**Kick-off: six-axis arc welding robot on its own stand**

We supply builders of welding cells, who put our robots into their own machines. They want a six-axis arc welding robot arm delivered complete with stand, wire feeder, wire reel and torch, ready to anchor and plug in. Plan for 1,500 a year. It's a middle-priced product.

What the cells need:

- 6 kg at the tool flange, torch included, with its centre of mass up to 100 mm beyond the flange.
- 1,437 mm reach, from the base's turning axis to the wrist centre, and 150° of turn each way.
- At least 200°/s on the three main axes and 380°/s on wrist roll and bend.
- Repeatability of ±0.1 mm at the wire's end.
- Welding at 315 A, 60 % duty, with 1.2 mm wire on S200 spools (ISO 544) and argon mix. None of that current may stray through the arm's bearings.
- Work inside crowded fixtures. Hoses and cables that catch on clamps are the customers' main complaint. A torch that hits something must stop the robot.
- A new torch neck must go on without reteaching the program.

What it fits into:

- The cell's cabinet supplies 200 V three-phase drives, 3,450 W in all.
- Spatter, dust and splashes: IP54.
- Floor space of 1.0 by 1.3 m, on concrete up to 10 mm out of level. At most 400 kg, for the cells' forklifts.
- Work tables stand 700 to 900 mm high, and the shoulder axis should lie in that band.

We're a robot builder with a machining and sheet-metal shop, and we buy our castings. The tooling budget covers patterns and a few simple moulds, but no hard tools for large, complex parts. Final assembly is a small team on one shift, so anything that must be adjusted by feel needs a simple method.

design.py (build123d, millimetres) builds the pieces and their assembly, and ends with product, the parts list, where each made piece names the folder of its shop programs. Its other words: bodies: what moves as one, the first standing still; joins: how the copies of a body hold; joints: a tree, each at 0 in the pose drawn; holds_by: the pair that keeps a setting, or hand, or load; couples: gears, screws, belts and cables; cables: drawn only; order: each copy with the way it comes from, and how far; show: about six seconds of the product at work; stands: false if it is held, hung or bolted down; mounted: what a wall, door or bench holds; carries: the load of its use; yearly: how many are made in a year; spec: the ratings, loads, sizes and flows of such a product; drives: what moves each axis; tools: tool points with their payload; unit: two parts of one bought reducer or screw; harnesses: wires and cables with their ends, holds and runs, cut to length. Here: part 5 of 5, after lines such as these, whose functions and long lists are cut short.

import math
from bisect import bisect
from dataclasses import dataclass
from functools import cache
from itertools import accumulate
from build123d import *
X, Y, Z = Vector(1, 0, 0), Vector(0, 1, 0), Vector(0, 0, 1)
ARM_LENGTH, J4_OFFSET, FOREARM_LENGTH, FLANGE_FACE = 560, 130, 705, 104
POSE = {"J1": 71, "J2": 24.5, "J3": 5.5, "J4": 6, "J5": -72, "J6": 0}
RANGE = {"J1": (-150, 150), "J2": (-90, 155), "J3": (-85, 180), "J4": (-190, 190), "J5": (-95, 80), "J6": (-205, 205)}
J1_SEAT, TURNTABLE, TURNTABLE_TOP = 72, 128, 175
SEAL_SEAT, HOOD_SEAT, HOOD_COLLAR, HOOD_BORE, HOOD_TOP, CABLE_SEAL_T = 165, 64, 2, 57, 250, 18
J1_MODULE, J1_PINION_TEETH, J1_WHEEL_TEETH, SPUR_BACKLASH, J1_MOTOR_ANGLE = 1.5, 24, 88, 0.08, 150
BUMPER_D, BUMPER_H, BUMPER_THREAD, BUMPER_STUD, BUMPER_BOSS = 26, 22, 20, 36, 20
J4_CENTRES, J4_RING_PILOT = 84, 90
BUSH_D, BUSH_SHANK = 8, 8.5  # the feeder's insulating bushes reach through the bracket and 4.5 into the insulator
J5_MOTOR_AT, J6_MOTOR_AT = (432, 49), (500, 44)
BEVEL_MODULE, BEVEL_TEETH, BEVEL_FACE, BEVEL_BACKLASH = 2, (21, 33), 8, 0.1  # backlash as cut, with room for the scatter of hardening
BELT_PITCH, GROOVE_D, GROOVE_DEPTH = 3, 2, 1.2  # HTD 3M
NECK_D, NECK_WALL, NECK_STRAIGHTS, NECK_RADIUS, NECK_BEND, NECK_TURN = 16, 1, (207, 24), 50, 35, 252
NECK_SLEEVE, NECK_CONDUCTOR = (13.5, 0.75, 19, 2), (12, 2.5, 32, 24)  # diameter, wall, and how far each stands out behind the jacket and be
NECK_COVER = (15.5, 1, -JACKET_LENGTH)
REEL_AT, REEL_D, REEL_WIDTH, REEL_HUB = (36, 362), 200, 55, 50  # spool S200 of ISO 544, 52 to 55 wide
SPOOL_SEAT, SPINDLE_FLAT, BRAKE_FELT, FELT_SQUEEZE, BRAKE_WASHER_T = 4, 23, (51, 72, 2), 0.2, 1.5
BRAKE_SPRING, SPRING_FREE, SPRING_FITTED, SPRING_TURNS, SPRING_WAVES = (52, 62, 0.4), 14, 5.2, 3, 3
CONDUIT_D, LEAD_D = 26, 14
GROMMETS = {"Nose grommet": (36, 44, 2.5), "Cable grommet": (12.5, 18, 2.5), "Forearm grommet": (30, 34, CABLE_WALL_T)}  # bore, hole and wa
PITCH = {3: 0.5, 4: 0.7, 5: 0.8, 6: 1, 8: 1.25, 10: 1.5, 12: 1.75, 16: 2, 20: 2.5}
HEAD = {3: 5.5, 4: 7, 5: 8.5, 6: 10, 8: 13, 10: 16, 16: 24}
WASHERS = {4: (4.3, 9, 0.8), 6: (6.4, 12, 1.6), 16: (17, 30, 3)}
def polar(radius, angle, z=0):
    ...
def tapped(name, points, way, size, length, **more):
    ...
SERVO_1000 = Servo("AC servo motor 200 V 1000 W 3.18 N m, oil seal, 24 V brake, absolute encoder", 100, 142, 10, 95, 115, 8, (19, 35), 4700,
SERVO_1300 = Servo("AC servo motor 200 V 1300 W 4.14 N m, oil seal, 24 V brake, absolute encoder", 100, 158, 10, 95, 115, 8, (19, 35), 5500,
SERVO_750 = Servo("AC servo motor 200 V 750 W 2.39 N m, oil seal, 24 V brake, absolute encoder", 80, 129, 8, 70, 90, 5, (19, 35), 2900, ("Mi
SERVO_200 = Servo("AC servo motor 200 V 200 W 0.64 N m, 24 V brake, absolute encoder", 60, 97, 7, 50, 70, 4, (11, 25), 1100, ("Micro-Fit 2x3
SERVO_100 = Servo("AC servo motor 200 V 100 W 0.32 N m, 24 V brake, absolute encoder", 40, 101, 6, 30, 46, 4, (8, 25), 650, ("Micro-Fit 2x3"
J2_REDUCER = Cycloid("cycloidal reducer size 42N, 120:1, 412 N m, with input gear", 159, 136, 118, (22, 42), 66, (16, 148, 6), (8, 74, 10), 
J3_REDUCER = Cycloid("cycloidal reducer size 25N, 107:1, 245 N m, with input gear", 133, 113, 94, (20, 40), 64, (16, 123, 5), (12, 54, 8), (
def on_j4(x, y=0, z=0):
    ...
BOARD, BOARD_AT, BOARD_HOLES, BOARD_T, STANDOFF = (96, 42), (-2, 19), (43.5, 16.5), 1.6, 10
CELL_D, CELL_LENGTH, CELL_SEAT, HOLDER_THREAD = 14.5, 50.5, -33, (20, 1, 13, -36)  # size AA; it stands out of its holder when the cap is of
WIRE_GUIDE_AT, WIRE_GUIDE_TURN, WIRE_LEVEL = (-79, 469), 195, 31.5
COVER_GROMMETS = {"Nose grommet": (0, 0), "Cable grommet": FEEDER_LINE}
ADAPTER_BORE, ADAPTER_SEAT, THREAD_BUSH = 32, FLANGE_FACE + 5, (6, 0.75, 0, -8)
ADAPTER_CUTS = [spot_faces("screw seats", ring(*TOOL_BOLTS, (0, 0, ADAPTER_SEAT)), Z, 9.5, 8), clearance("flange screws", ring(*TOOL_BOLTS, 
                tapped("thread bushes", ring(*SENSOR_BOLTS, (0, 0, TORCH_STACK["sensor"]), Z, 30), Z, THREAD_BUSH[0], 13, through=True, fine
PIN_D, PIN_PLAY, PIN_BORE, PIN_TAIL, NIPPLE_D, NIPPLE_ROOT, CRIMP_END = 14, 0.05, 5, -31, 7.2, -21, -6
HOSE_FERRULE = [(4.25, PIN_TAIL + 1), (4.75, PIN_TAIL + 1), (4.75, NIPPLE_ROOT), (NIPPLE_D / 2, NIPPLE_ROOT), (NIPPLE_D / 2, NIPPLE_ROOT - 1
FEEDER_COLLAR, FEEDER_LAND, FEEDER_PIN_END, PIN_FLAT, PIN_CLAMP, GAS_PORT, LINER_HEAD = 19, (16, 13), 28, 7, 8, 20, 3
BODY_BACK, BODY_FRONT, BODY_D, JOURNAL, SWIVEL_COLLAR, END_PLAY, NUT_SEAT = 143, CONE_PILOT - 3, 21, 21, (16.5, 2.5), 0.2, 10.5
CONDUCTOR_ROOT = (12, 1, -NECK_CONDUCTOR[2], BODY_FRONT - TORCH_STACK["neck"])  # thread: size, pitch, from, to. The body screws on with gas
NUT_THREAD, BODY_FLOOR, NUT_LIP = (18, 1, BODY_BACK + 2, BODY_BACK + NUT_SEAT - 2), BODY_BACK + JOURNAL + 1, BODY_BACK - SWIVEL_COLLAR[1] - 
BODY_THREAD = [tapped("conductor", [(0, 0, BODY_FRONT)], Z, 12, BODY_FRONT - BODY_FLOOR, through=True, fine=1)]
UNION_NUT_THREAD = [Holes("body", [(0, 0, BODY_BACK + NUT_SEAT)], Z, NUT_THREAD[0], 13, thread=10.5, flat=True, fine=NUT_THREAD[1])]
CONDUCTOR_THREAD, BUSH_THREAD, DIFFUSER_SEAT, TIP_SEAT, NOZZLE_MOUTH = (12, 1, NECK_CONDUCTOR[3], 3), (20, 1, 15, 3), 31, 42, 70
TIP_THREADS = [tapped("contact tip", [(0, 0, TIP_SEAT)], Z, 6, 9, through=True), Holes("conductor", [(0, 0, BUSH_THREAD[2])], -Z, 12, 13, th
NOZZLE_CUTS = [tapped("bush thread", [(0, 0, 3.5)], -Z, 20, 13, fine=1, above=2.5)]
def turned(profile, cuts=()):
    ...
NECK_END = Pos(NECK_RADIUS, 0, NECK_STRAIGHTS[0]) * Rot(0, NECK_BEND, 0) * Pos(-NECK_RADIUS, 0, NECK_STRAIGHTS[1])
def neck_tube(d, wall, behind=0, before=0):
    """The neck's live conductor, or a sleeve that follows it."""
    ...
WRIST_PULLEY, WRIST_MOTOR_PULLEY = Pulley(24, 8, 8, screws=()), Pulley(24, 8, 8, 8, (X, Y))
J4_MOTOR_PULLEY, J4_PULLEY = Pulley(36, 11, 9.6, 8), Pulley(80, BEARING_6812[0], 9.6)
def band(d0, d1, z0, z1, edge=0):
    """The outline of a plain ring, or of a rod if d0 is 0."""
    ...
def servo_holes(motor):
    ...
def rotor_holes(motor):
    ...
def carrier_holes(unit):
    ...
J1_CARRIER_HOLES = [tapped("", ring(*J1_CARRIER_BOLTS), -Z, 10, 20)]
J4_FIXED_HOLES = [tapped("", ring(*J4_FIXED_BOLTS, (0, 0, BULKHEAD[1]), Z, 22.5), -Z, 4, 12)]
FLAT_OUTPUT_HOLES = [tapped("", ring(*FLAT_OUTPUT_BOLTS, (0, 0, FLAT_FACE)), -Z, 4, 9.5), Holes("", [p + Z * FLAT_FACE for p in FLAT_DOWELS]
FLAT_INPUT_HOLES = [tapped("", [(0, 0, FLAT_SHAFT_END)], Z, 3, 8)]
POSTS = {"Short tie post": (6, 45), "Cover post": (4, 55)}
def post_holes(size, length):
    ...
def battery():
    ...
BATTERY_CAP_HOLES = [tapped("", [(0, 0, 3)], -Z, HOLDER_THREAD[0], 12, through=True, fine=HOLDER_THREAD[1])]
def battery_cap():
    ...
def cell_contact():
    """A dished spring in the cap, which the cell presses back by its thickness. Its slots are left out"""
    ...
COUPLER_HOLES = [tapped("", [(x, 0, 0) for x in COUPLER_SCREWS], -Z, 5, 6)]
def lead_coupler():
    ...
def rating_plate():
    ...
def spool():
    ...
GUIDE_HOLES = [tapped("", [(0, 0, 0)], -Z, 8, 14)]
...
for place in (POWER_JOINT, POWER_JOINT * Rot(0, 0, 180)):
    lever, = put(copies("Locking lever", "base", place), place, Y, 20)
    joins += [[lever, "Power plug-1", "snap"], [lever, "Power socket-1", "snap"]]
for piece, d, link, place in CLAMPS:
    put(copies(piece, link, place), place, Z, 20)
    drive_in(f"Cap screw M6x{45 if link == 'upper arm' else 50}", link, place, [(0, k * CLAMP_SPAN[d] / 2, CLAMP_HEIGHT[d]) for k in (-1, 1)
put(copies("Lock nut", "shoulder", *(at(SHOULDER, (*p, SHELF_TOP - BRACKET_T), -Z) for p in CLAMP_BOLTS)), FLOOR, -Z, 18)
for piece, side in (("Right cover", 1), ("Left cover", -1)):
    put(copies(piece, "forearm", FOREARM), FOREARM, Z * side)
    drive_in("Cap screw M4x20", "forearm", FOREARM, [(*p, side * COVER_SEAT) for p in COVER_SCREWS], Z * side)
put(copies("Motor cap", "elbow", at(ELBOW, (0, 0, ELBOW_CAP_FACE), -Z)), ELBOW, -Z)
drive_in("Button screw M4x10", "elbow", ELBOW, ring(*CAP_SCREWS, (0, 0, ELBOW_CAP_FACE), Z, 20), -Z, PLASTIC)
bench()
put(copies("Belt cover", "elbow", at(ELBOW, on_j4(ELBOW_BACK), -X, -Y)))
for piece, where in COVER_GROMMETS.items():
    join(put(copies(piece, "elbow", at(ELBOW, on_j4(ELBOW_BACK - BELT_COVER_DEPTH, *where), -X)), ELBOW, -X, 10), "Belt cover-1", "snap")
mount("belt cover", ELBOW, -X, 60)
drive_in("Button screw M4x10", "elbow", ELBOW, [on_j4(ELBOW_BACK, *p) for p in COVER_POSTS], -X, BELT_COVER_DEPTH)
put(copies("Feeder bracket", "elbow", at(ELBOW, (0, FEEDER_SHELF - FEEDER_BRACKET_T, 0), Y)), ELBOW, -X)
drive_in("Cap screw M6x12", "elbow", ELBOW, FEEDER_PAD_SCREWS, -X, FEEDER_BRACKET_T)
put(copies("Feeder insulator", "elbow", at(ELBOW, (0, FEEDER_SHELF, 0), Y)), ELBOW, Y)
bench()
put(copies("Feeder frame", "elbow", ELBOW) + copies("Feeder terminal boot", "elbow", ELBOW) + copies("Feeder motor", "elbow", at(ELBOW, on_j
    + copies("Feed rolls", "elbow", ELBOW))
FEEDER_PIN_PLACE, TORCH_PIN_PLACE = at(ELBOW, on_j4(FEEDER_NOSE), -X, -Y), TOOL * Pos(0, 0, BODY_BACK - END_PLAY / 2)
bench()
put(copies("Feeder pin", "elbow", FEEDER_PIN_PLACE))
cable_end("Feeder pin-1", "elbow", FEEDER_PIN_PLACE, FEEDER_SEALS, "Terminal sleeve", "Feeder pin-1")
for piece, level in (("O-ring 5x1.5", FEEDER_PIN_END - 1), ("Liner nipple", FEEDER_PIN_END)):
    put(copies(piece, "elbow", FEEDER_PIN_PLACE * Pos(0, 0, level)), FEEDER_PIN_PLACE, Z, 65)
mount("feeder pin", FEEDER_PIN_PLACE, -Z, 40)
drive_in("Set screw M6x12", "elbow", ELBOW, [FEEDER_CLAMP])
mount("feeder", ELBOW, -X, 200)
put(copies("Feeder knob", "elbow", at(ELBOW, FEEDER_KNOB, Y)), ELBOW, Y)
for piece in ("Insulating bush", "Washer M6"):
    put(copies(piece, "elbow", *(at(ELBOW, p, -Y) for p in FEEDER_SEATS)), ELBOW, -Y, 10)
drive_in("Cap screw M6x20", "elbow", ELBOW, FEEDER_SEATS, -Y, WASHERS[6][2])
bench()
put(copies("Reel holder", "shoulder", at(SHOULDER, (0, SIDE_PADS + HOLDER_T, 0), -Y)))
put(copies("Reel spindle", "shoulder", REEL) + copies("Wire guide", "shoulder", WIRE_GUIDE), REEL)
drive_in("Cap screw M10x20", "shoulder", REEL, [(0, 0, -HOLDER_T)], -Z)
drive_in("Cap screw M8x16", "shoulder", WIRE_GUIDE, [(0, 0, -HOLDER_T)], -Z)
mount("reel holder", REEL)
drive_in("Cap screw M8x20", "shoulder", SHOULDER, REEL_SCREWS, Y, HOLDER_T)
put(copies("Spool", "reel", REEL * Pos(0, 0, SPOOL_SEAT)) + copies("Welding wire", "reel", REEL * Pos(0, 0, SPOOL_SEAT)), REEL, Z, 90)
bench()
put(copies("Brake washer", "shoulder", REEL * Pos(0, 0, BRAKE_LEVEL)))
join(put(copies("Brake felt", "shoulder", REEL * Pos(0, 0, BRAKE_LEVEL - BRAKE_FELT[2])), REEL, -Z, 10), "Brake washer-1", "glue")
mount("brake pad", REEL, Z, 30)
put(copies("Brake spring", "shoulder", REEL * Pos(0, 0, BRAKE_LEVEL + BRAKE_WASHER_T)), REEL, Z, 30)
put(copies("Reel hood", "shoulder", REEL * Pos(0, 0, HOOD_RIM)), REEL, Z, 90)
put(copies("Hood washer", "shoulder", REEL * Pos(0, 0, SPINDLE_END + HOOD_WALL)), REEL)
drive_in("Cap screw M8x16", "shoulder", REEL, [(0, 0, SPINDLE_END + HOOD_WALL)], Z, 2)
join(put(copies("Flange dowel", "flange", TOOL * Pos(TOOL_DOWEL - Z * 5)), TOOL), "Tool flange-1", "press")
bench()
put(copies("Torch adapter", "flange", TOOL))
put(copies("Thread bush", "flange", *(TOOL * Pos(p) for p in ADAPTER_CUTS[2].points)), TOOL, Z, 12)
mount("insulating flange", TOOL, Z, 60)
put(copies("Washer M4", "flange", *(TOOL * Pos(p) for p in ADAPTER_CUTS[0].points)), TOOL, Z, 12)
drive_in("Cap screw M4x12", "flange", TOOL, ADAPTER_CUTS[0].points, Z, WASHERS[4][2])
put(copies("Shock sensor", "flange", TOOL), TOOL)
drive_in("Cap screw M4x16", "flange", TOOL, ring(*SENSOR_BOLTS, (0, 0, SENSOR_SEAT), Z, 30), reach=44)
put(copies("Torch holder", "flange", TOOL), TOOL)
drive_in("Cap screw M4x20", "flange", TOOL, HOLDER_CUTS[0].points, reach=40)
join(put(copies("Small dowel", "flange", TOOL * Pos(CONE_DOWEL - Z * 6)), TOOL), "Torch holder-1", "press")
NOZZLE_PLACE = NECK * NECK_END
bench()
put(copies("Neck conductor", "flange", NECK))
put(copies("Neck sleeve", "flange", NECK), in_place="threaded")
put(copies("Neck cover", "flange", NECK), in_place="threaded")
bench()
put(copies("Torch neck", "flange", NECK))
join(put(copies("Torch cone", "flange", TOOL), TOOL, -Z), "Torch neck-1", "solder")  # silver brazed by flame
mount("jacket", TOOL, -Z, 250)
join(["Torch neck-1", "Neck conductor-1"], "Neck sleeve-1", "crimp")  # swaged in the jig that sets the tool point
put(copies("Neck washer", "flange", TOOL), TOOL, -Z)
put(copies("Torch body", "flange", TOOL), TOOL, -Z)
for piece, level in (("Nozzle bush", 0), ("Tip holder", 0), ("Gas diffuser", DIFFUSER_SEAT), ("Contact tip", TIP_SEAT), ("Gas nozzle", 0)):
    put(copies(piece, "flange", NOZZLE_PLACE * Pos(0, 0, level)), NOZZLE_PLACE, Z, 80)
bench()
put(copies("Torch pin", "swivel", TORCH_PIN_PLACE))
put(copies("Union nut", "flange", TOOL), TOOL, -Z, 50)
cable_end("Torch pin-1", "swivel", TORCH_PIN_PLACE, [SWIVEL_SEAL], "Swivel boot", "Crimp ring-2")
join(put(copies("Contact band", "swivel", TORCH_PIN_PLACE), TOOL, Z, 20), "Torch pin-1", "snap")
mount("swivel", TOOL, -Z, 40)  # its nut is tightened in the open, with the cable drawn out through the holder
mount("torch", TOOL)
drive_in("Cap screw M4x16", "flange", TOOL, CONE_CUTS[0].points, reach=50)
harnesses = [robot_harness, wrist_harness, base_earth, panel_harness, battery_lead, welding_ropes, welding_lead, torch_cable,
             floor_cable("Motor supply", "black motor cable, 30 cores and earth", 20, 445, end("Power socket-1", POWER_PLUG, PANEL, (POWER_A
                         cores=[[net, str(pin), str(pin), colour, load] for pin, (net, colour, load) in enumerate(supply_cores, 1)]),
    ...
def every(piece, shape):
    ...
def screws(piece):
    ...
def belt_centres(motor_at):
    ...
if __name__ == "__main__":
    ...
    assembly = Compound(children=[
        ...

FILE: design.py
        *every("Battery cap", battery_cap()),  # Battery cap
        *every("Cell contact", cell_contact()),  # Cell contact
        *every("Lead coupler", lead_coupler()),  # Lead coupler
        *every("Rating plate", rating_plate()),  # Rating plate
        *every("Encoder battery", battery()),  # Encoder battery
        *every("Feeder frame", feeder_frame()),  # Feeder frame
        *every("Feeder motor", feeder_motor()),  # Feeder motor
        *every("Feeder knob", feeder_knob()),  # Feeder knob
        *every("Feed rolls", feed_rolls()),  # Feed rolls
        *every("Feeder terminal boot", terminal_boot()),  # Feeder terminal boot
        *every("Wire guide", wire_guide()),  # Wire guide
        *every("Spool", spool()),  # Spool
        *every("Welding wire", turned(band(104, REEL_D - 8, 4, REEL_WIDTH - 4))),  # Welding wire
        *every("Shock sensor", shock_sensor()),  # Shock sensor
        *every("Contact tip", contact_tip()),  # Contact tip
        *every("Nozzle bush", nozzle_bush()),  # Nozzle bush
        *every("Gas diffuser", gas_diffuser()),  # Gas diffuser
        *every("Neck sleeve", neck_tube(*NECK_SLEEVE)),  # Neck sleeve
        *every("Neck cover", neck_tube(*NECK_COVER)),  # Neck cover
        *every("Crimp ring", turned(band(13, 16, NIPPLE_ROOT, CRIMP_END))),  # Crimp ring
        *every("Hose ferrule", turned(HOSE_FERRULE)),  # Hose ferrule
        *every("Contact band", contact_band()),  # Contact band
        *every("Liner nipple", liner_nipple()),  # Liner nipple
        *every("Swivel boot", swivel_boot()),  # Swivel boot
        *every("Terminal sleeve", turned(band(FEEDER_COLLAR - 0.5, 22, -25, 0))),  # Terminal sleeve
        *screws("Hexagon bolt M16x35"),  # Hexagon bolt M16x35
        *screws("Cap screw M8x30"),  # Cap screw M8x30
        *screws("Cap screw M10x30"),  # Cap screw M10x30
        *screws("Cap screw M16x35"),  # Cap screw M16x35
        *screws("Set screw M5x6"),  # Set screw M5x6
        *screws("Cap screw M8x20"),  # Cap screw M8x20
        *screws("Cap screw M6x35"),  # Cap screw M6x35
        *screws("Cap screw M5x35"),  # Cap screw M5x35
        *screws("Cap screw M6x60"),  # Cap screw M6x60
        *screws("Cap screw M8x25"),  # Cap screw M8x25
        *screws("Cap screw M5x16"),  # Cap screw M5x16
        *screws("Cap screw M3x16"),  # Cap screw M3x16
        *screws("Cap screw M4x16"),  # Cap screw M4x16
        *screws("Button screw M4x8"),  # Button screw M4x8
        *screws("Cap screw M4x12"),  # Cap screw M4x12
        *screws("Cap screw M5x25"),  # Cap screw M5x25
        *screws("Cap screw M4x20"),  # Cap screw M4x20
        *screws("Button screw M4x10"),  # Button screw M4x10
        *screws("Countersunk screw M4x10"),  # Countersunk screw M4x10
        *screws("Set screw M4x5"),  # Set screw M4x5
        *screws("Cap screw M6x14"),  # Cap screw M6x14
        *screws("Cap screw M3x8"),  # Cap screw M3x8
        *screws("Cap screw M3x6"),  # Cap screw M3x6
        *screws("Button screw M5x10"),  # Button screw M5x10
        *screws("Cap screw M6x50"),  # Cap screw M6x50
        *screws("Cap screw M6x45"),  # Cap screw M6x45
        *screws("Cap screw M6x12"),  # Cap screw M6x12
        *screws("Cap screw M6x20"),  # Cap screw M6x20
        *screws("Cap screw M10x20"),  # Cap screw M10x20
        *screws("Cap screw M8x16"),  # Cap screw M8x16
        *screws("Set screw M6x12"),  # Set screw M6x12
        *screws("Set screw M12x25"),  # Set screw M12x25
        *screws("Cap screw M5x8"),  # Cap screw M5x8
        *screws("Button screw M3x8"),  # Button screw M3x8
    ])

CREAM, BLACK = "#e9e3d1 paint", "#17181a paint"


def made(material, finish, *names):
    return {name: {"folder": name.lower().replace(" ", "_"), "material": material, "finish": finish} for name in names}


def threaded(holes=(), stud=None, frame=FLOOR):
    """A piece's tapped holes, and a stud as (size, pitch, from z, to z)."""
    threads = [{"male": False, "d": h.d, "pitch": h.pitch, "from": list(Vector(p)), "to": list(Vector(p) - h.way * h.thread)} for h in holes if h.thread for p in h.points]
    if stud:
        threads.append({"male": True, "d": stud[0], "pitch": stud[1], "from": point(frame, 0, 0, stud[2]), "to": point(frame, 0, 0, stud[3])})
    return {"threads": threads} if threads else {}


def bought(title, finish, grams, holes=(), stud=None, material="steel"):
    return {"bought": title, "finish": finish, "material": material, "grams": round(grams), **threaded(holes, stud)}


def motor_pieces(size, motor):
    parts = [("stator", BLACK, 0.55, servo_holes(motor)), ("rotor", "steel", 0.22, rotor_holes(motor)), ("brake", "#3a3b3d paint", 0.18, ()), ("encoder", "#55565a plastic", 0.05, ())]
    return {f"Motor {size} W {part}": bought(motor.title, finish, share * motor.grams, holes) for part, finish, share, holes in parts}


def cycloid_pieces(axis, unit):
    parts = [("reducer case", CREAM, ()), ("reducer carrier", "steel", carrier_holes(unit)), ("input gear", "blackened steel", ())]
    return {f"{axis} {part}": bought(unit.title, finish, grams, holes) for (part, finish, holes), grams in zip(parts, unit.grams)}


def wave_pieces(axis, title, grams, fixed_holes=(), output_holes=(), input_holes=()):
    parts = [("circular spline", fixed_holes), ("flexspline", output_holes), ("wave generator", input_holes)]
    return {f"{axis} {part}": bought(title, "steel", mass, holes) for (part, holes), mass in zip(parts, grams)}


def belt_piece(small, large, centres, width):
    length = BELT_PITCH * round((2 * centres + (large.radius - small.radius) ** 2 / centres) / BELT_PITCH + (small.teeth + large.teeth) / 2)
    return bought(f"toothed belt HTD {length}-3M-{width}", "black rubber", length * width / 400, material="rubber CR")


J1_TITLE = "hollow cycloidal reducer size 50C, 32.54:1, 490 N m, with centre gear"
POWER_TITLE = "heavy-duty modular connector set size 10B with locking levers, contacts 3 x 40 A, 6 x 16 A, 21 x 10 A and earth, 250 V"
FEEDER_TITLE = "MIG feeder unit with gearmotor 24 V 80 W and gas solenoid"
pieces = {
    **made("mild steel S235", BLACK, "Deck", "Corner leg", "Middle leg", "Floor pad", "Anchor pad", "Pedestal foot", "Column", "Pedestal head", "Reel holder"),
    **made("mild steel S235", "#3c3a3a paint", "Cable bracket"),
    **made("mild steel S235", "#6f675c paint", "Feeder bracket"),
    **made("mild steel S235", CREAM, "Connector plate", "Cable box lid"),
    **made("mild steel S235", "zinc steel", "J4 motor plate", "Wrist motor plate", "Brake washer"),
    **made("stainless steel 304", "stainless steel", "Nose shim", "Pinion shim"),
    **made("cast iron", CREAM, "Base", "Shoulder"),
    **made("aluminium A356", CREAM, "Upper arm", "Elbow", "Forearm", "Right cover", "Left cover"),
    **made("PC-ABS V0", "#e9e3d1 plastic", "Belt cover", "Motor cap"),
    **made("PC", "clear", "Reel hood"),
    **made("steel C45", "blackened steel", "Cable sleeve", "J3 screw ring", "J5 screw ring", "Bearing spacer"),
    **made("stainless steel 303", "stainless steel", "Tool flange"),
    **made("case-hardening steel 16MnCr5", "steel", "J1 pinion", "Bevel pinion", "Bevel gear"),
    **made("aluminium 6061-T6", "aluminium", "Guide tube", "Reel spindle", "Wrist pulley", "Wrist motor pulley", "J4 motor pulley", "J4 pulley", "J4 bearing ring", "Cable hood", "Torch holder"),
    **made("phenolic laminate", "#d8d6cc plastic", "Torch adapter"),
    **made("aluminium 6061-T6", BLACK, "Wrist housing"),
    **made("steel C45", BLACK, "Wrist nose"),
    **made("acetal (POM)", "black plastic", "Feeder insulator", "Gear sleeve", "Guide mouth"),
    **made("phenolic laminate", "black plastic", "Neck washer"),
    **made("mild steel S235", BLACK, "Torch cone"),
    **made("stainless steel 304", "blackened steel", "Torch neck"),
    **made("brass C360", "silver", "Torch body", "Torch pin"),
    **made("brass C360", "brass", "Feeder pin", "Union nut", "Tip holder"),
    **made("copper", "copper", "Neck conductor", "Gas nozzle"),
    **made("FR4", "green", "Battery board"),
    **motor_pieces(1000, SERVO_1000), **motor_pieces(1300, SERVO_1300), **motor_pieces(750, SERVO_750), **motor_pieces(200, SERVO_200), **motor_pieces(100, SERVO_100),
    "J1 reducer case": bought(J1_TITLE, "steel", 6200),
    "J1 reducer carrier": bought(J1_TITLE, "steel", 8400, J1_CARRIER_HOLES),
    "J1 centre gear": bought(J1_TITLE, "blackened steel", 1250),
    **cycloid_pieces("J2", J2_REDUCER), **cycloid_pieces("J3", J3_REDUCER),
    **wave_pieces("J4", "large-bore strain wave reducer size 32, 30:1, 30 N m, with crossed roller bearing", (900, 750, 1000), fixed_holes=J4_FIXED_HOLES),
    **wave_pieces("J5", "flat strain wave reducer size 17, 80:1, 15 N m, with crossed roller bearing", (240, 140, 80), output_holes=FLAT_OUTPUT_HOLES, input_holes=FLAT_INPUT_HOLES),
    **wave_pieces("J6", "flat strain wave reducer size 17, 30:1, 8.8 N m, with crossed roller bearing", (240, 140, 80), output_holes=FLAT_OUTPUT_HOLES, input_holes=FLAT_INPUT_HOLES),
    "J4 belt": belt_piece(J4_MOTOR_PULLEY, J4_PULLEY, J4_CENTRES, 9),
    "J5 belt": belt_piece(WRIST_MOTOR_PULLEY, WRIST_PULLEY, belt_centres(J5_MOTOR_AT), 6),
    "J6 belt": belt_piece(WRIST_MOTOR_PULLEY, WRIST_PULLEY, belt_centres(J6_MOTOR_AT), 6),
    **{f"Flange bearing {part} ring": bought("thin-section angular contact ball bearing 71810 AC, 25 degrees, 50 x 65 x 7", "steel", 26) for part in ("inner", "outer")},
    **{f"Pinion bearing {part} ring": bought("thin-section ball bearing 6807-2RS C3, 35 x 47 x 7", "steel", 14) for part in ("inner", "outer")},
    **{f"Input bearing {part} ring": bought("thin-section ball bearing 6812-2RS, 60 x 78 x 10", "steel", 52) for part in ("inner", "outer")},
    "Sleeve seal": bought("radial lip seal 55 x 68 x 8", "black rubber", 16, material="rubber NBR"),
    "Cable seal": bought(f"split expanding cable seal for a {HOOD_BORE} mm bore, two holes, IP65", "black rubber", 70, material="rubber EPDM"),
    "Flange seal": bought("radial lip seal 54 x 65 x 6", "black rubber", 10, material="rubber FKM"),
    "Wrist end cap": bought("end cap seal 25 x 4", "black rubber", 4, material="rubber NBR"),
    **{name: {"bought": f"ORING {name.split()[1]}", "material": "rubber NBR"} for name in places if name.startswith("O-ring")},
    "Grease plug": bought("screw plug DIN 908 M10 x 1 with gasket", "zinc steel", 8, stud=(10, 1, 0, -8)),
    "Stop pad": bought("stop pin M20 x 36, class 12.9, with a urethane sleeve 26 x 22", "black plastic", 140, stud=(BUMPER_THREAD, PITCH[BUMPER_THREAD], 0, -BUMPER_STUD)),
    **{name: bought(f"hexagon spacer M{d} x {length}, class 8.8, male and female", "zinc steel", length * HEAD[d] ** 2 / 150, post_holes(d, length), (d, PITCH[d], 0, -d - 2))
       for name, (d, length) in POSTS.items()},
    **{f"Washer M{d}": {"bought": f"ISO7089 M{d}", "finish": "blackened steel"} for d in WASHERS},
    "Thread bush": bought("threaded insert M4, outside M6 x 0.75, 8 long", "zinc steel", 1, THREAD_BUSH_HOLES, THREAD_BUSH),
    "Lock nut": {"bought": "ISO7040 M6"},
    "Earth nut": {"bought": "ISO4032 M5"},
    "Earth block": bought("earth bar with 9 push-in terminals", "brass", 40, material="brass"),
    "Insulating bush": bought(f"insulating shoulder bush for M6, {BUSH_D} x 14, shank {BUSH_SHANK} long", "black plastic", 1, material="phenolic laminate"),
    **{name: bought("rubber grommet {} x {} x {}".format(*GROMMETS[name]), "black rubber", GROMMETS[name][1] / 8, material="rubber EPDM") for name in COVER_GROMMETS},
    # The torch cable glides in this bush and fills under half of it; the bristles that close the rest aren't drawn
    "Forearm grommet": bought("slit snap bush {} x {} x {} with brush seal".format(*GROMMETS["Forearm grommet"]), "black plastic", 4, material="PA6"),
    "Brake felt": bought("self-adhesive felt ring {} x {} x {}".format(*BRAKE_FELT), "grey felt", 2, material="felt"),
    "Brake spring": bought("crest-to-crest wave spring {} x {} x {}, free length {}, 2.9 N/mm".format(*BRAKE_SPRING, SPRING_FREE), "steel", 9, material="spring steel") | {"flexible": True},
    "Hood washer": bought("wide washer ISO 7093, M8", "zinc steel", 6),
    "Pulley washer": bought("shaft end washer 3.2 x 12 x 1", "zinc steel", 1),
    "Foot dowel": {"bought": "ISO2338 12x24"},
    "Zero pin": {"bought": "ISO2338 10x28", "finish": "blackened steel"},
    "Flange dowel": {"bought": "ISO2338 4x10"},
    "Small dowel": {"bought": "ISO2338 3x12"},
    "Carrier dowel": {"bought": "ISO2338 8x20"},
    "Tie bar": {"bought": "ISO2338 10x100"},
    "Board standoff": {"bought": f"STANDOFF M3x{STANDOFF}"},
    "Conduit clamp": bought(f"block clamp DIN 3015, {CONDUIT_D} mm", "black plastic", 45, material="PP"),

    "Lead clamp": bought(f"block clamp DIN 3015, {LEAD_D} mm", "black plastic", 25, material="PP"),
    "Power socket": bought(POWER_TITLE, "grey paint", 160, material="aluminium"),
    "Power plug": bought(POWER_TITLE, "#2a2a2c paint", 220, material="aluminium"),
    "Locking lever": bought("locking lever for heavy-duty connector size 10B", "stainless steel", 15, material="spring steel"),
    "Encoder socket": bought("M23 panel socket, 17 pins", "nickel", 60, material="brass"),
    "Welding socket": bought("insulated welding panel socket 35-70, 400 A", "black plastic", 110, stud=(24, 1.5, 0, -18), material="brass"),
    "Gas inlet": bought("bulkhead push-in fitting M14 for 6 mm hose", "brass", 30, stud=(14, 1, 0, -18), material="brass"),
    "Feeder socket": bought("M16 panel socket, 8 pins, 5 A", "nickel", 25, stud=(16, 1, 0, -18), material="brass"),
    "Conduit gland": bought(f"conduit gland M24 for {CONDUIT_D} mm conduit", CREAM, 45, stud=(24, 1.5, 0, -8), material="aluminium"),
    **{f"Panel nut M{d}": bought(f"lock nut M{d} x {p}", "nickel", d / 2, [tapped("", [(0, 0, 0)], Z, d, 4, through=True, fine=p)], material="brass") for d, p in ((24, 1.5), (20, 1), (16, 1), (14, 1))},
    "Battery holder": bought("panel-mount tube holder for one AA cell, M20 x 1, with fused lead", "black plastic", 12, stud=HOLDER_THREAD, material="PA6"),
    "Battery cap": bought("sealed screw cap for an AA tube holder", "black plastic", 4, BATTERY_CAP_HOLES, material="PA6"),
    "Cell contact": bought("contact spring of the tube holder's cap, nickel plated", "nickel", 1, material="phosphor bronze") | {"flexible": True},
    "Lead coupler": bought("insulated welding cable coupler 70 mm2, 400 A, on a foot", "#b9683a plastic", 110, COUPLER_HOLES, material="PA6"),
    "Rating plate": bought("self-adhesive rating plate 50 x 40 x 0.5", "#3a3835 paint", 3, material="aluminium"),
    "Encoder battery": bought("lithium cell ER14505 3.6 V", "purple plastic", 20),
    "Feeder frame": bought(FEEDER_TITLE, "#d5cabb paint", 1100, FEEDER_HOLES, material="aluminium"),
    "Feeder motor": bought(FEEDER_TITLE, "#b9b2a4 paint", 1100),
    "Feeder knob": bought("spring-loaded roll pressure knob on a stud M6 x 14", "black plastic", 20, stud=(6, 1, 0, -14)),
    "Feed rolls": bought(FEEDER_TITLE, "steel", 260),
    "Feeder terminal boot": bought(FEEDER_TITLE, "black plastic", 260, material="PA6"),
    "Wire guide": bought("insulated wire conduit coupling on a block", "black plastic", 40, GUIDE_HOLES, material="PA6"),
    "Spool": bought("welding wire 1.2 mm, 5 kg on spool S200", "#3a3d3a plastic", 250, material="PS"),
    "Welding wire": bought("welding wire 1.2 mm, 5 kg on spool S200", "copper", 5000),
    "Shock sensor": bought("hollow torch shock sensor, 24 V break contact", BLACK, 380, SENSOR_HOLES, material="aluminium"),
    "Contact tip": bought("contact tip M6 x 33 for 1.2 mm wire", "copper", 10, stud=(6, 1, 0, -7), material="copper"),
    "Nozzle bush": bought("MIG nozzle insulator M12 x 1 to M20 x 1, brass-sleeved glass-mica, 600 C", "black plastic", 22, BUSH_HOLES, BUSH_THREAD, material="ceramic"),
    "Gas diffuser": bought("ceramic MIG gas diffuser 10 x 19 x 7", "white", 4, material="ceramic"),
    "Neck sleeve": bought("silicone-coated glass-fibre sleeving 12 x 0.75, 4 kV, 250 C", "white plastic", 12, material="silicone") | {"flexible": True},
    "Neck cover": bought("silicone-coated glass-fibre spatter sleeving 13.5 x 1, 250 C", "black rubber", 4, material="silicone") | {"flexible": True},
    "Crimp ring": bought("copper crimp ring 13 x 16 x 15", "copper", 9, material="copper"),
    "Hose ferrule": bought("crimp ferrule for 8 mm hose, 9 long", "brass", 1, material="brass"),
    "Contact band": bought("louvred contact band for a turning 14 mm pin, silver plated, 300 A", "nickel", 1, material="phosphor bronze") | {"grams": 0.7, "flexible": True},
    "Liner nipple": bought("coated steel liner 4 mm for 1.2 mm wire, with its brass end nipple", "brass", 3, material="brass"),
    "Swivel boot": bought("silicone insulating boot 15.5 x 22 x 19", "black rubber", 3, material="silicone"),
    "Terminal sleeve": bought("silicone insulating sleeve 18.5 x 22 x 25", "black rubber", 3, material="silicone"),
    **{name: {"bought": name.replace(kind, standard)} for name in places for kind, standard in SCREW_KINDS.items() if name.startswith(kind)},
}
pieces["Torch neck"]["set"] = True
pieces["Torch adapter"] |= threaded(ADAPTER_CUTS)
pieces["Union nut"] |= threaded(UNION_NUT_THREAD)
pieces["Torch body"] |= threaded(BODY_THREAD, NUT_THREAD)
pieces["Neck conductor"]["threads"] = threaded(stud=CONDUCTOR_ROOT)["threads"] + threaded(stud=CONDUCTOR_THREAD, frame=NECK_END)["threads"]
pieces["Tip holder"] |= threaded(TIP_THREADS)
pieces["Gas nozzle"] |= threaded(NOZZLE_CUTS)


def hinge(name, on, moves, frame, way=Z):
    limits = {"range": [limit - POSE[name] for limit in RANGE[name]]} if name in RANGE else {}
    return {"name": name, "type": "hinge", "on": on, "moves": moves, "at": point(frame, 0, 0, 0), "axis": heading(frame, way), **limits}


def drive(joint, size, rated, peak, speed, copy=1, **more):
    return {"joint": joint, "by": [f"Motor {size} W stator-{copy}", f"Motor {size} W rotor-{copy}"], "rated": rated, "peak": peak, "speed": speed, "brake": True, **more}


J5_AXIS = FOREARM * Pos(FOREARM_LENGTH, 0, 0)
PAY_OFF = Vector(point(REEL, polar(REEL_D / 2 - 3.4, 274, WIRE_LEVEL))), Vector(point(WIRE_GUIDE, 0, 0, WIRE_LEVEL))
product = {
    "name": "Six-axis through-arm arc welding robot",
    "yearly": 1500,
    "pieces": pieces,
    "bodies": bodies,
    "joins": joins,
    # The ranges are the controller's. The stop pads of J2 and J3 meet 1.5 to 11 degrees beyond them, that of J1 about 22: its range is kept short for the cables in the base.
    "joints": [
        hinge("J1", "base", "shoulder", SHOULDER * Pos(0, 0, J1_SEAT + 36)),
        hinge("J2", "shoulder", "upper arm", ARM * Pos(0, 0, 110), -Z),
        hinge("J3", "upper arm", "elbow", ELBOW * Pos(0, 0, 110)),
        hinge("J4", "elbow", "forearm", FOREARM * Pos(142, 0, 0), X),
        hinge("J5", "forearm", "wrist", WRIST * Pos(0, 0, 50)),
        hinge("J6", "wrist", "flange", TOOL * Pos(0, 0, 86)),
        hinge("J1 centre gear", "shoulder", "J1 centre gear", SHOULDER * Pos(0, 0, TURNTABLE)),
        hinge("J1 motor", "shoulder", "J1 motor", J1_MOTOR, -Z),
        hinge("J2 motor", "shoulder", "J2 motor", J2_MOTOR, -Z),
        hinge("J3 motor", "elbow", "J3 motor", J3_MOTOR),
        hinge("J4 input", "elbow", "J4 input", J4_IN * Pos(0, 0, 119)),
        hinge("J4 motor", "elbow", "J4 motor", J4_MOTOR, -Z),
        hinge("J5 input", "forearm", "J5 input", J5_AXIS * Pos(0, 0, 62)),
        hinge("J5 motor", "forearm", "J5 motor", J5_MOTOR),
        hinge("J6 pinion", "wrist", "J6 pinion", J6_PINION_PLACE * Pos(0, 0, 38)),
        hinge("J6 input", "forearm", "J6 input", J5_AXIS * Pos(0, 0, -62), -Z),
        hinge("J6 motor", "forearm", "J6 motor", J6_MOTOR),
        hinge("reel", "shoulder", "reel", REEL * Pos(0, 0, 30)) | {"holds_by": ["Brake felt-1", "Spool-1"]},
        hinge("swivel", "flange", "swivel", TORCH_PIN_PLACE * Pos(0, 0, JOURNAL / 2)) | {"range": [j4 + j6 for j4, j6 in zip(RANGE["J4"], RANGE["J6"])]},  # the sensor's lead has slack for it
    ],
    "couples": [
        {"follows": "J1 centre gear", "drive": "J1", "ratio": 32.54, "between": ["J1 centre gear-1", "J1 reducer carrier-1"], "unit": True},
        {"follows": "J1 motor", "drive": "J1 centre gear", "ratio": -J1_WHEEL_TEETH / J1_PINION_TEETH, "between": ["J1 pinion-1", "J1 centre gear-1"]},
        {"follows": "J2 motor", "drive": "J2", "ratio": -120, "between": ["J2 input gear-1", "J2 reducer case-1"], "unit": True},
        {"follows": "J3 motor", "drive": "J3", "ratio": 107, "between": ["J3 input gear-1", "J3 reducer carrier-1"], "unit": True},
        {"follows": "J4 input", "drive": "J4", "ratio": -30, "between": ["J4 wave generator-1", "J4 flexspline-1"], "unit": True},
        {"follows": "J4 motor", "drive": "J4 input", "between": ["J4 motor pulley-1", "J4 pulley-1"], "belt": "J4 belt-1"},
        {"follows": "J5 input", "drive": "J5", "ratio": -80, "between": ["J5 wave generator-1", "J5 flexspline-1"], "unit": True},
        {"follows": "J5 motor", "drive": "J5 input", "between": ["Wrist motor pulley-1", "Wrist pulley-1"], "belt": "J5 belt-1"},
        {"follows": "J6 pinion", "drive": "J6", "ratio": -BEVEL_TEETH[1] / BEVEL_TEETH[0], "between": ["Bevel pinion-1", "Bevel gear-1"]},
        {"follows": "J6 input", "drive": "J6 pinion", "ratio": -30, "between": ["J6 wave generator-1", "J6 flexspline-1"], "unit": True},
        {"follows": "J6 motor", "drive": "J6 input", "between": ["Wrist motor pulley-2", "Wrist pulley-2"], "belt": "J6 belt-1"},
        {"follows": "swivel", "drive": "J6", "ratio": -1, "cable": True},  # the torch cable holds its pin back; it gives way to J4's twist too
    ],
    # Motor torque x ratio x efficiency (0.85 cycloidal, 0.7 strain wave), or the reducer's rating where that is less.
    # J6 is held to a speed that keeps its motor under 6000 rpm while J5 turns it too.
    "drives": [drive("J1", 1000, 320, 960, 225), drive("J2", 1300, 412, 1029, 225), drive("J3", 750, 217, 612, 225),
               drive("J4", 200, 29, 89, 425), drive("J5", 100, 15, 29, 425), drive("J6", 100, 10, 25, 490, 2, **{"with": "J5"})],
    "tools": [{"on": "Tool flange-1", "at": point(TOOL, 0, 0, FLANGE_FACE), "payload_kg": 6}],
    "harnesses": harnesses,
    # The lined conduit that leads the filler wire from the reel to the feeder.
    "cables": [{"d": 15, "finish": "black rubber", "through": [
        ["shoulder", point(WIRE_GUIDE, 40, 0, WIRE_LEVEL), heading(WIRE_GUIDE, X)],
        ["shoulder", point(SHOULDER, -330, 150, 592), heading(SHOULDER, -1, -0.15, 0.22)],
        ["shoulder", point(SHOULDER, -630, 60, 712), heading(SHOULDER, 0.05, -0.2, 1)],
        ["elbow", point(ELBOW, -600, -75, -35), heading(ELBOW, 1, 0.85, 0.1)],
        ["elbow", point(ELBOW, on_j4(FEEDER_INLET)), heading(ELBOW, X)]]},
        # The spiral liner that leads it on through the neck to the contact tip
        {"d": 4, "finish": "steel", "through": [[link, point(frame, 0, 0, z), heading(frame, Z)] for link, frame, z in (
            ("swivel", TORCH_PIN_PLACE, PIN_TAIL), ("flange", NECK, NECK_STRAIGHTS[0]), ("flange", NOZZLE_PLACE, -NECK_STRAIGHTS[1]), ("flange", NOZZLE_PLACE, TIP_SEAT - 7))]},
        # The filler wire itself: from the coil to the guide, and its stick-out.
        {"d": 1.2, "finish": "copper", "through": [["shoulder", list(p), list((PAY_OFF[1] - PAY_OFF[0]).normalized())] for p in PAY_OFF]},
        {"d": 1.2, "finish": "copper", "through": [["flange", point(NOZZLE_PLACE, 0, 0, z), heading(NOZZLE_PLACE, Z)] for z in (TIP_SEAT - 7, NOZZLE_MOUTH + 12)]}],
    "order": benches[0],
    "show": [{"move": {"J1": -40, "J2": -22, "J3": 4, "J4": 60, "J5": 35, "J6": -110}, "seconds": 1.2},
             {"move": {"J1": -18, "J2": 5, "J3": 5, "J4": 18, "J5": 4, "J6": -100}, "seconds": 1},
             {"move": {"J1": 14, "J2": 3, "J3": 3, "J4": -22, "J5": 2, "J6": 105}, "seconds": 2.4, "steady": True},
             {"move": {"J1": 25, "J2": -18, "J3": -6, "J4": -50, "J5": 30, "J6": 60}, "seconds": 0.9},
             {"move": dict.fromkeys(POSE, 0), "seconds": 0.9}],
    "carries": [{"on": ["Tool flange-1"], "newtons": 59}, {"on": ["Elbow-1"], "newtons": 98}],
    "stands": False,
    "mounted": [f"{pad}-{k + 1}" for pad in ("Anchor pad", "Floor pad") for k in range(len(places[pad]))],  # grouted, with an M12 floor anchor at each corner
    # IP54 holds for motors, gear rooms and sockets: hood and seal shut the J1 cable way, and the torch cable leaves the forearm through a brush seal.
    # The gas, argon with a fifth of CO2, comes by hose through the feeder's valve; the flow listed is its last stretch
    "spec": {"grams": 343000, "volts": 200, "watts": 3450, "ip": 54,
             "flows": [{"of": "argon", "bar": 2, "in": point(TORCH_PIN_PLACE, 0, 0, PIN_TAIL + 2), "out": point(NOZZLE_PLACE, 5, 0, NOZZLE_MOUTH - 4), "bore": 1.5}]},
}
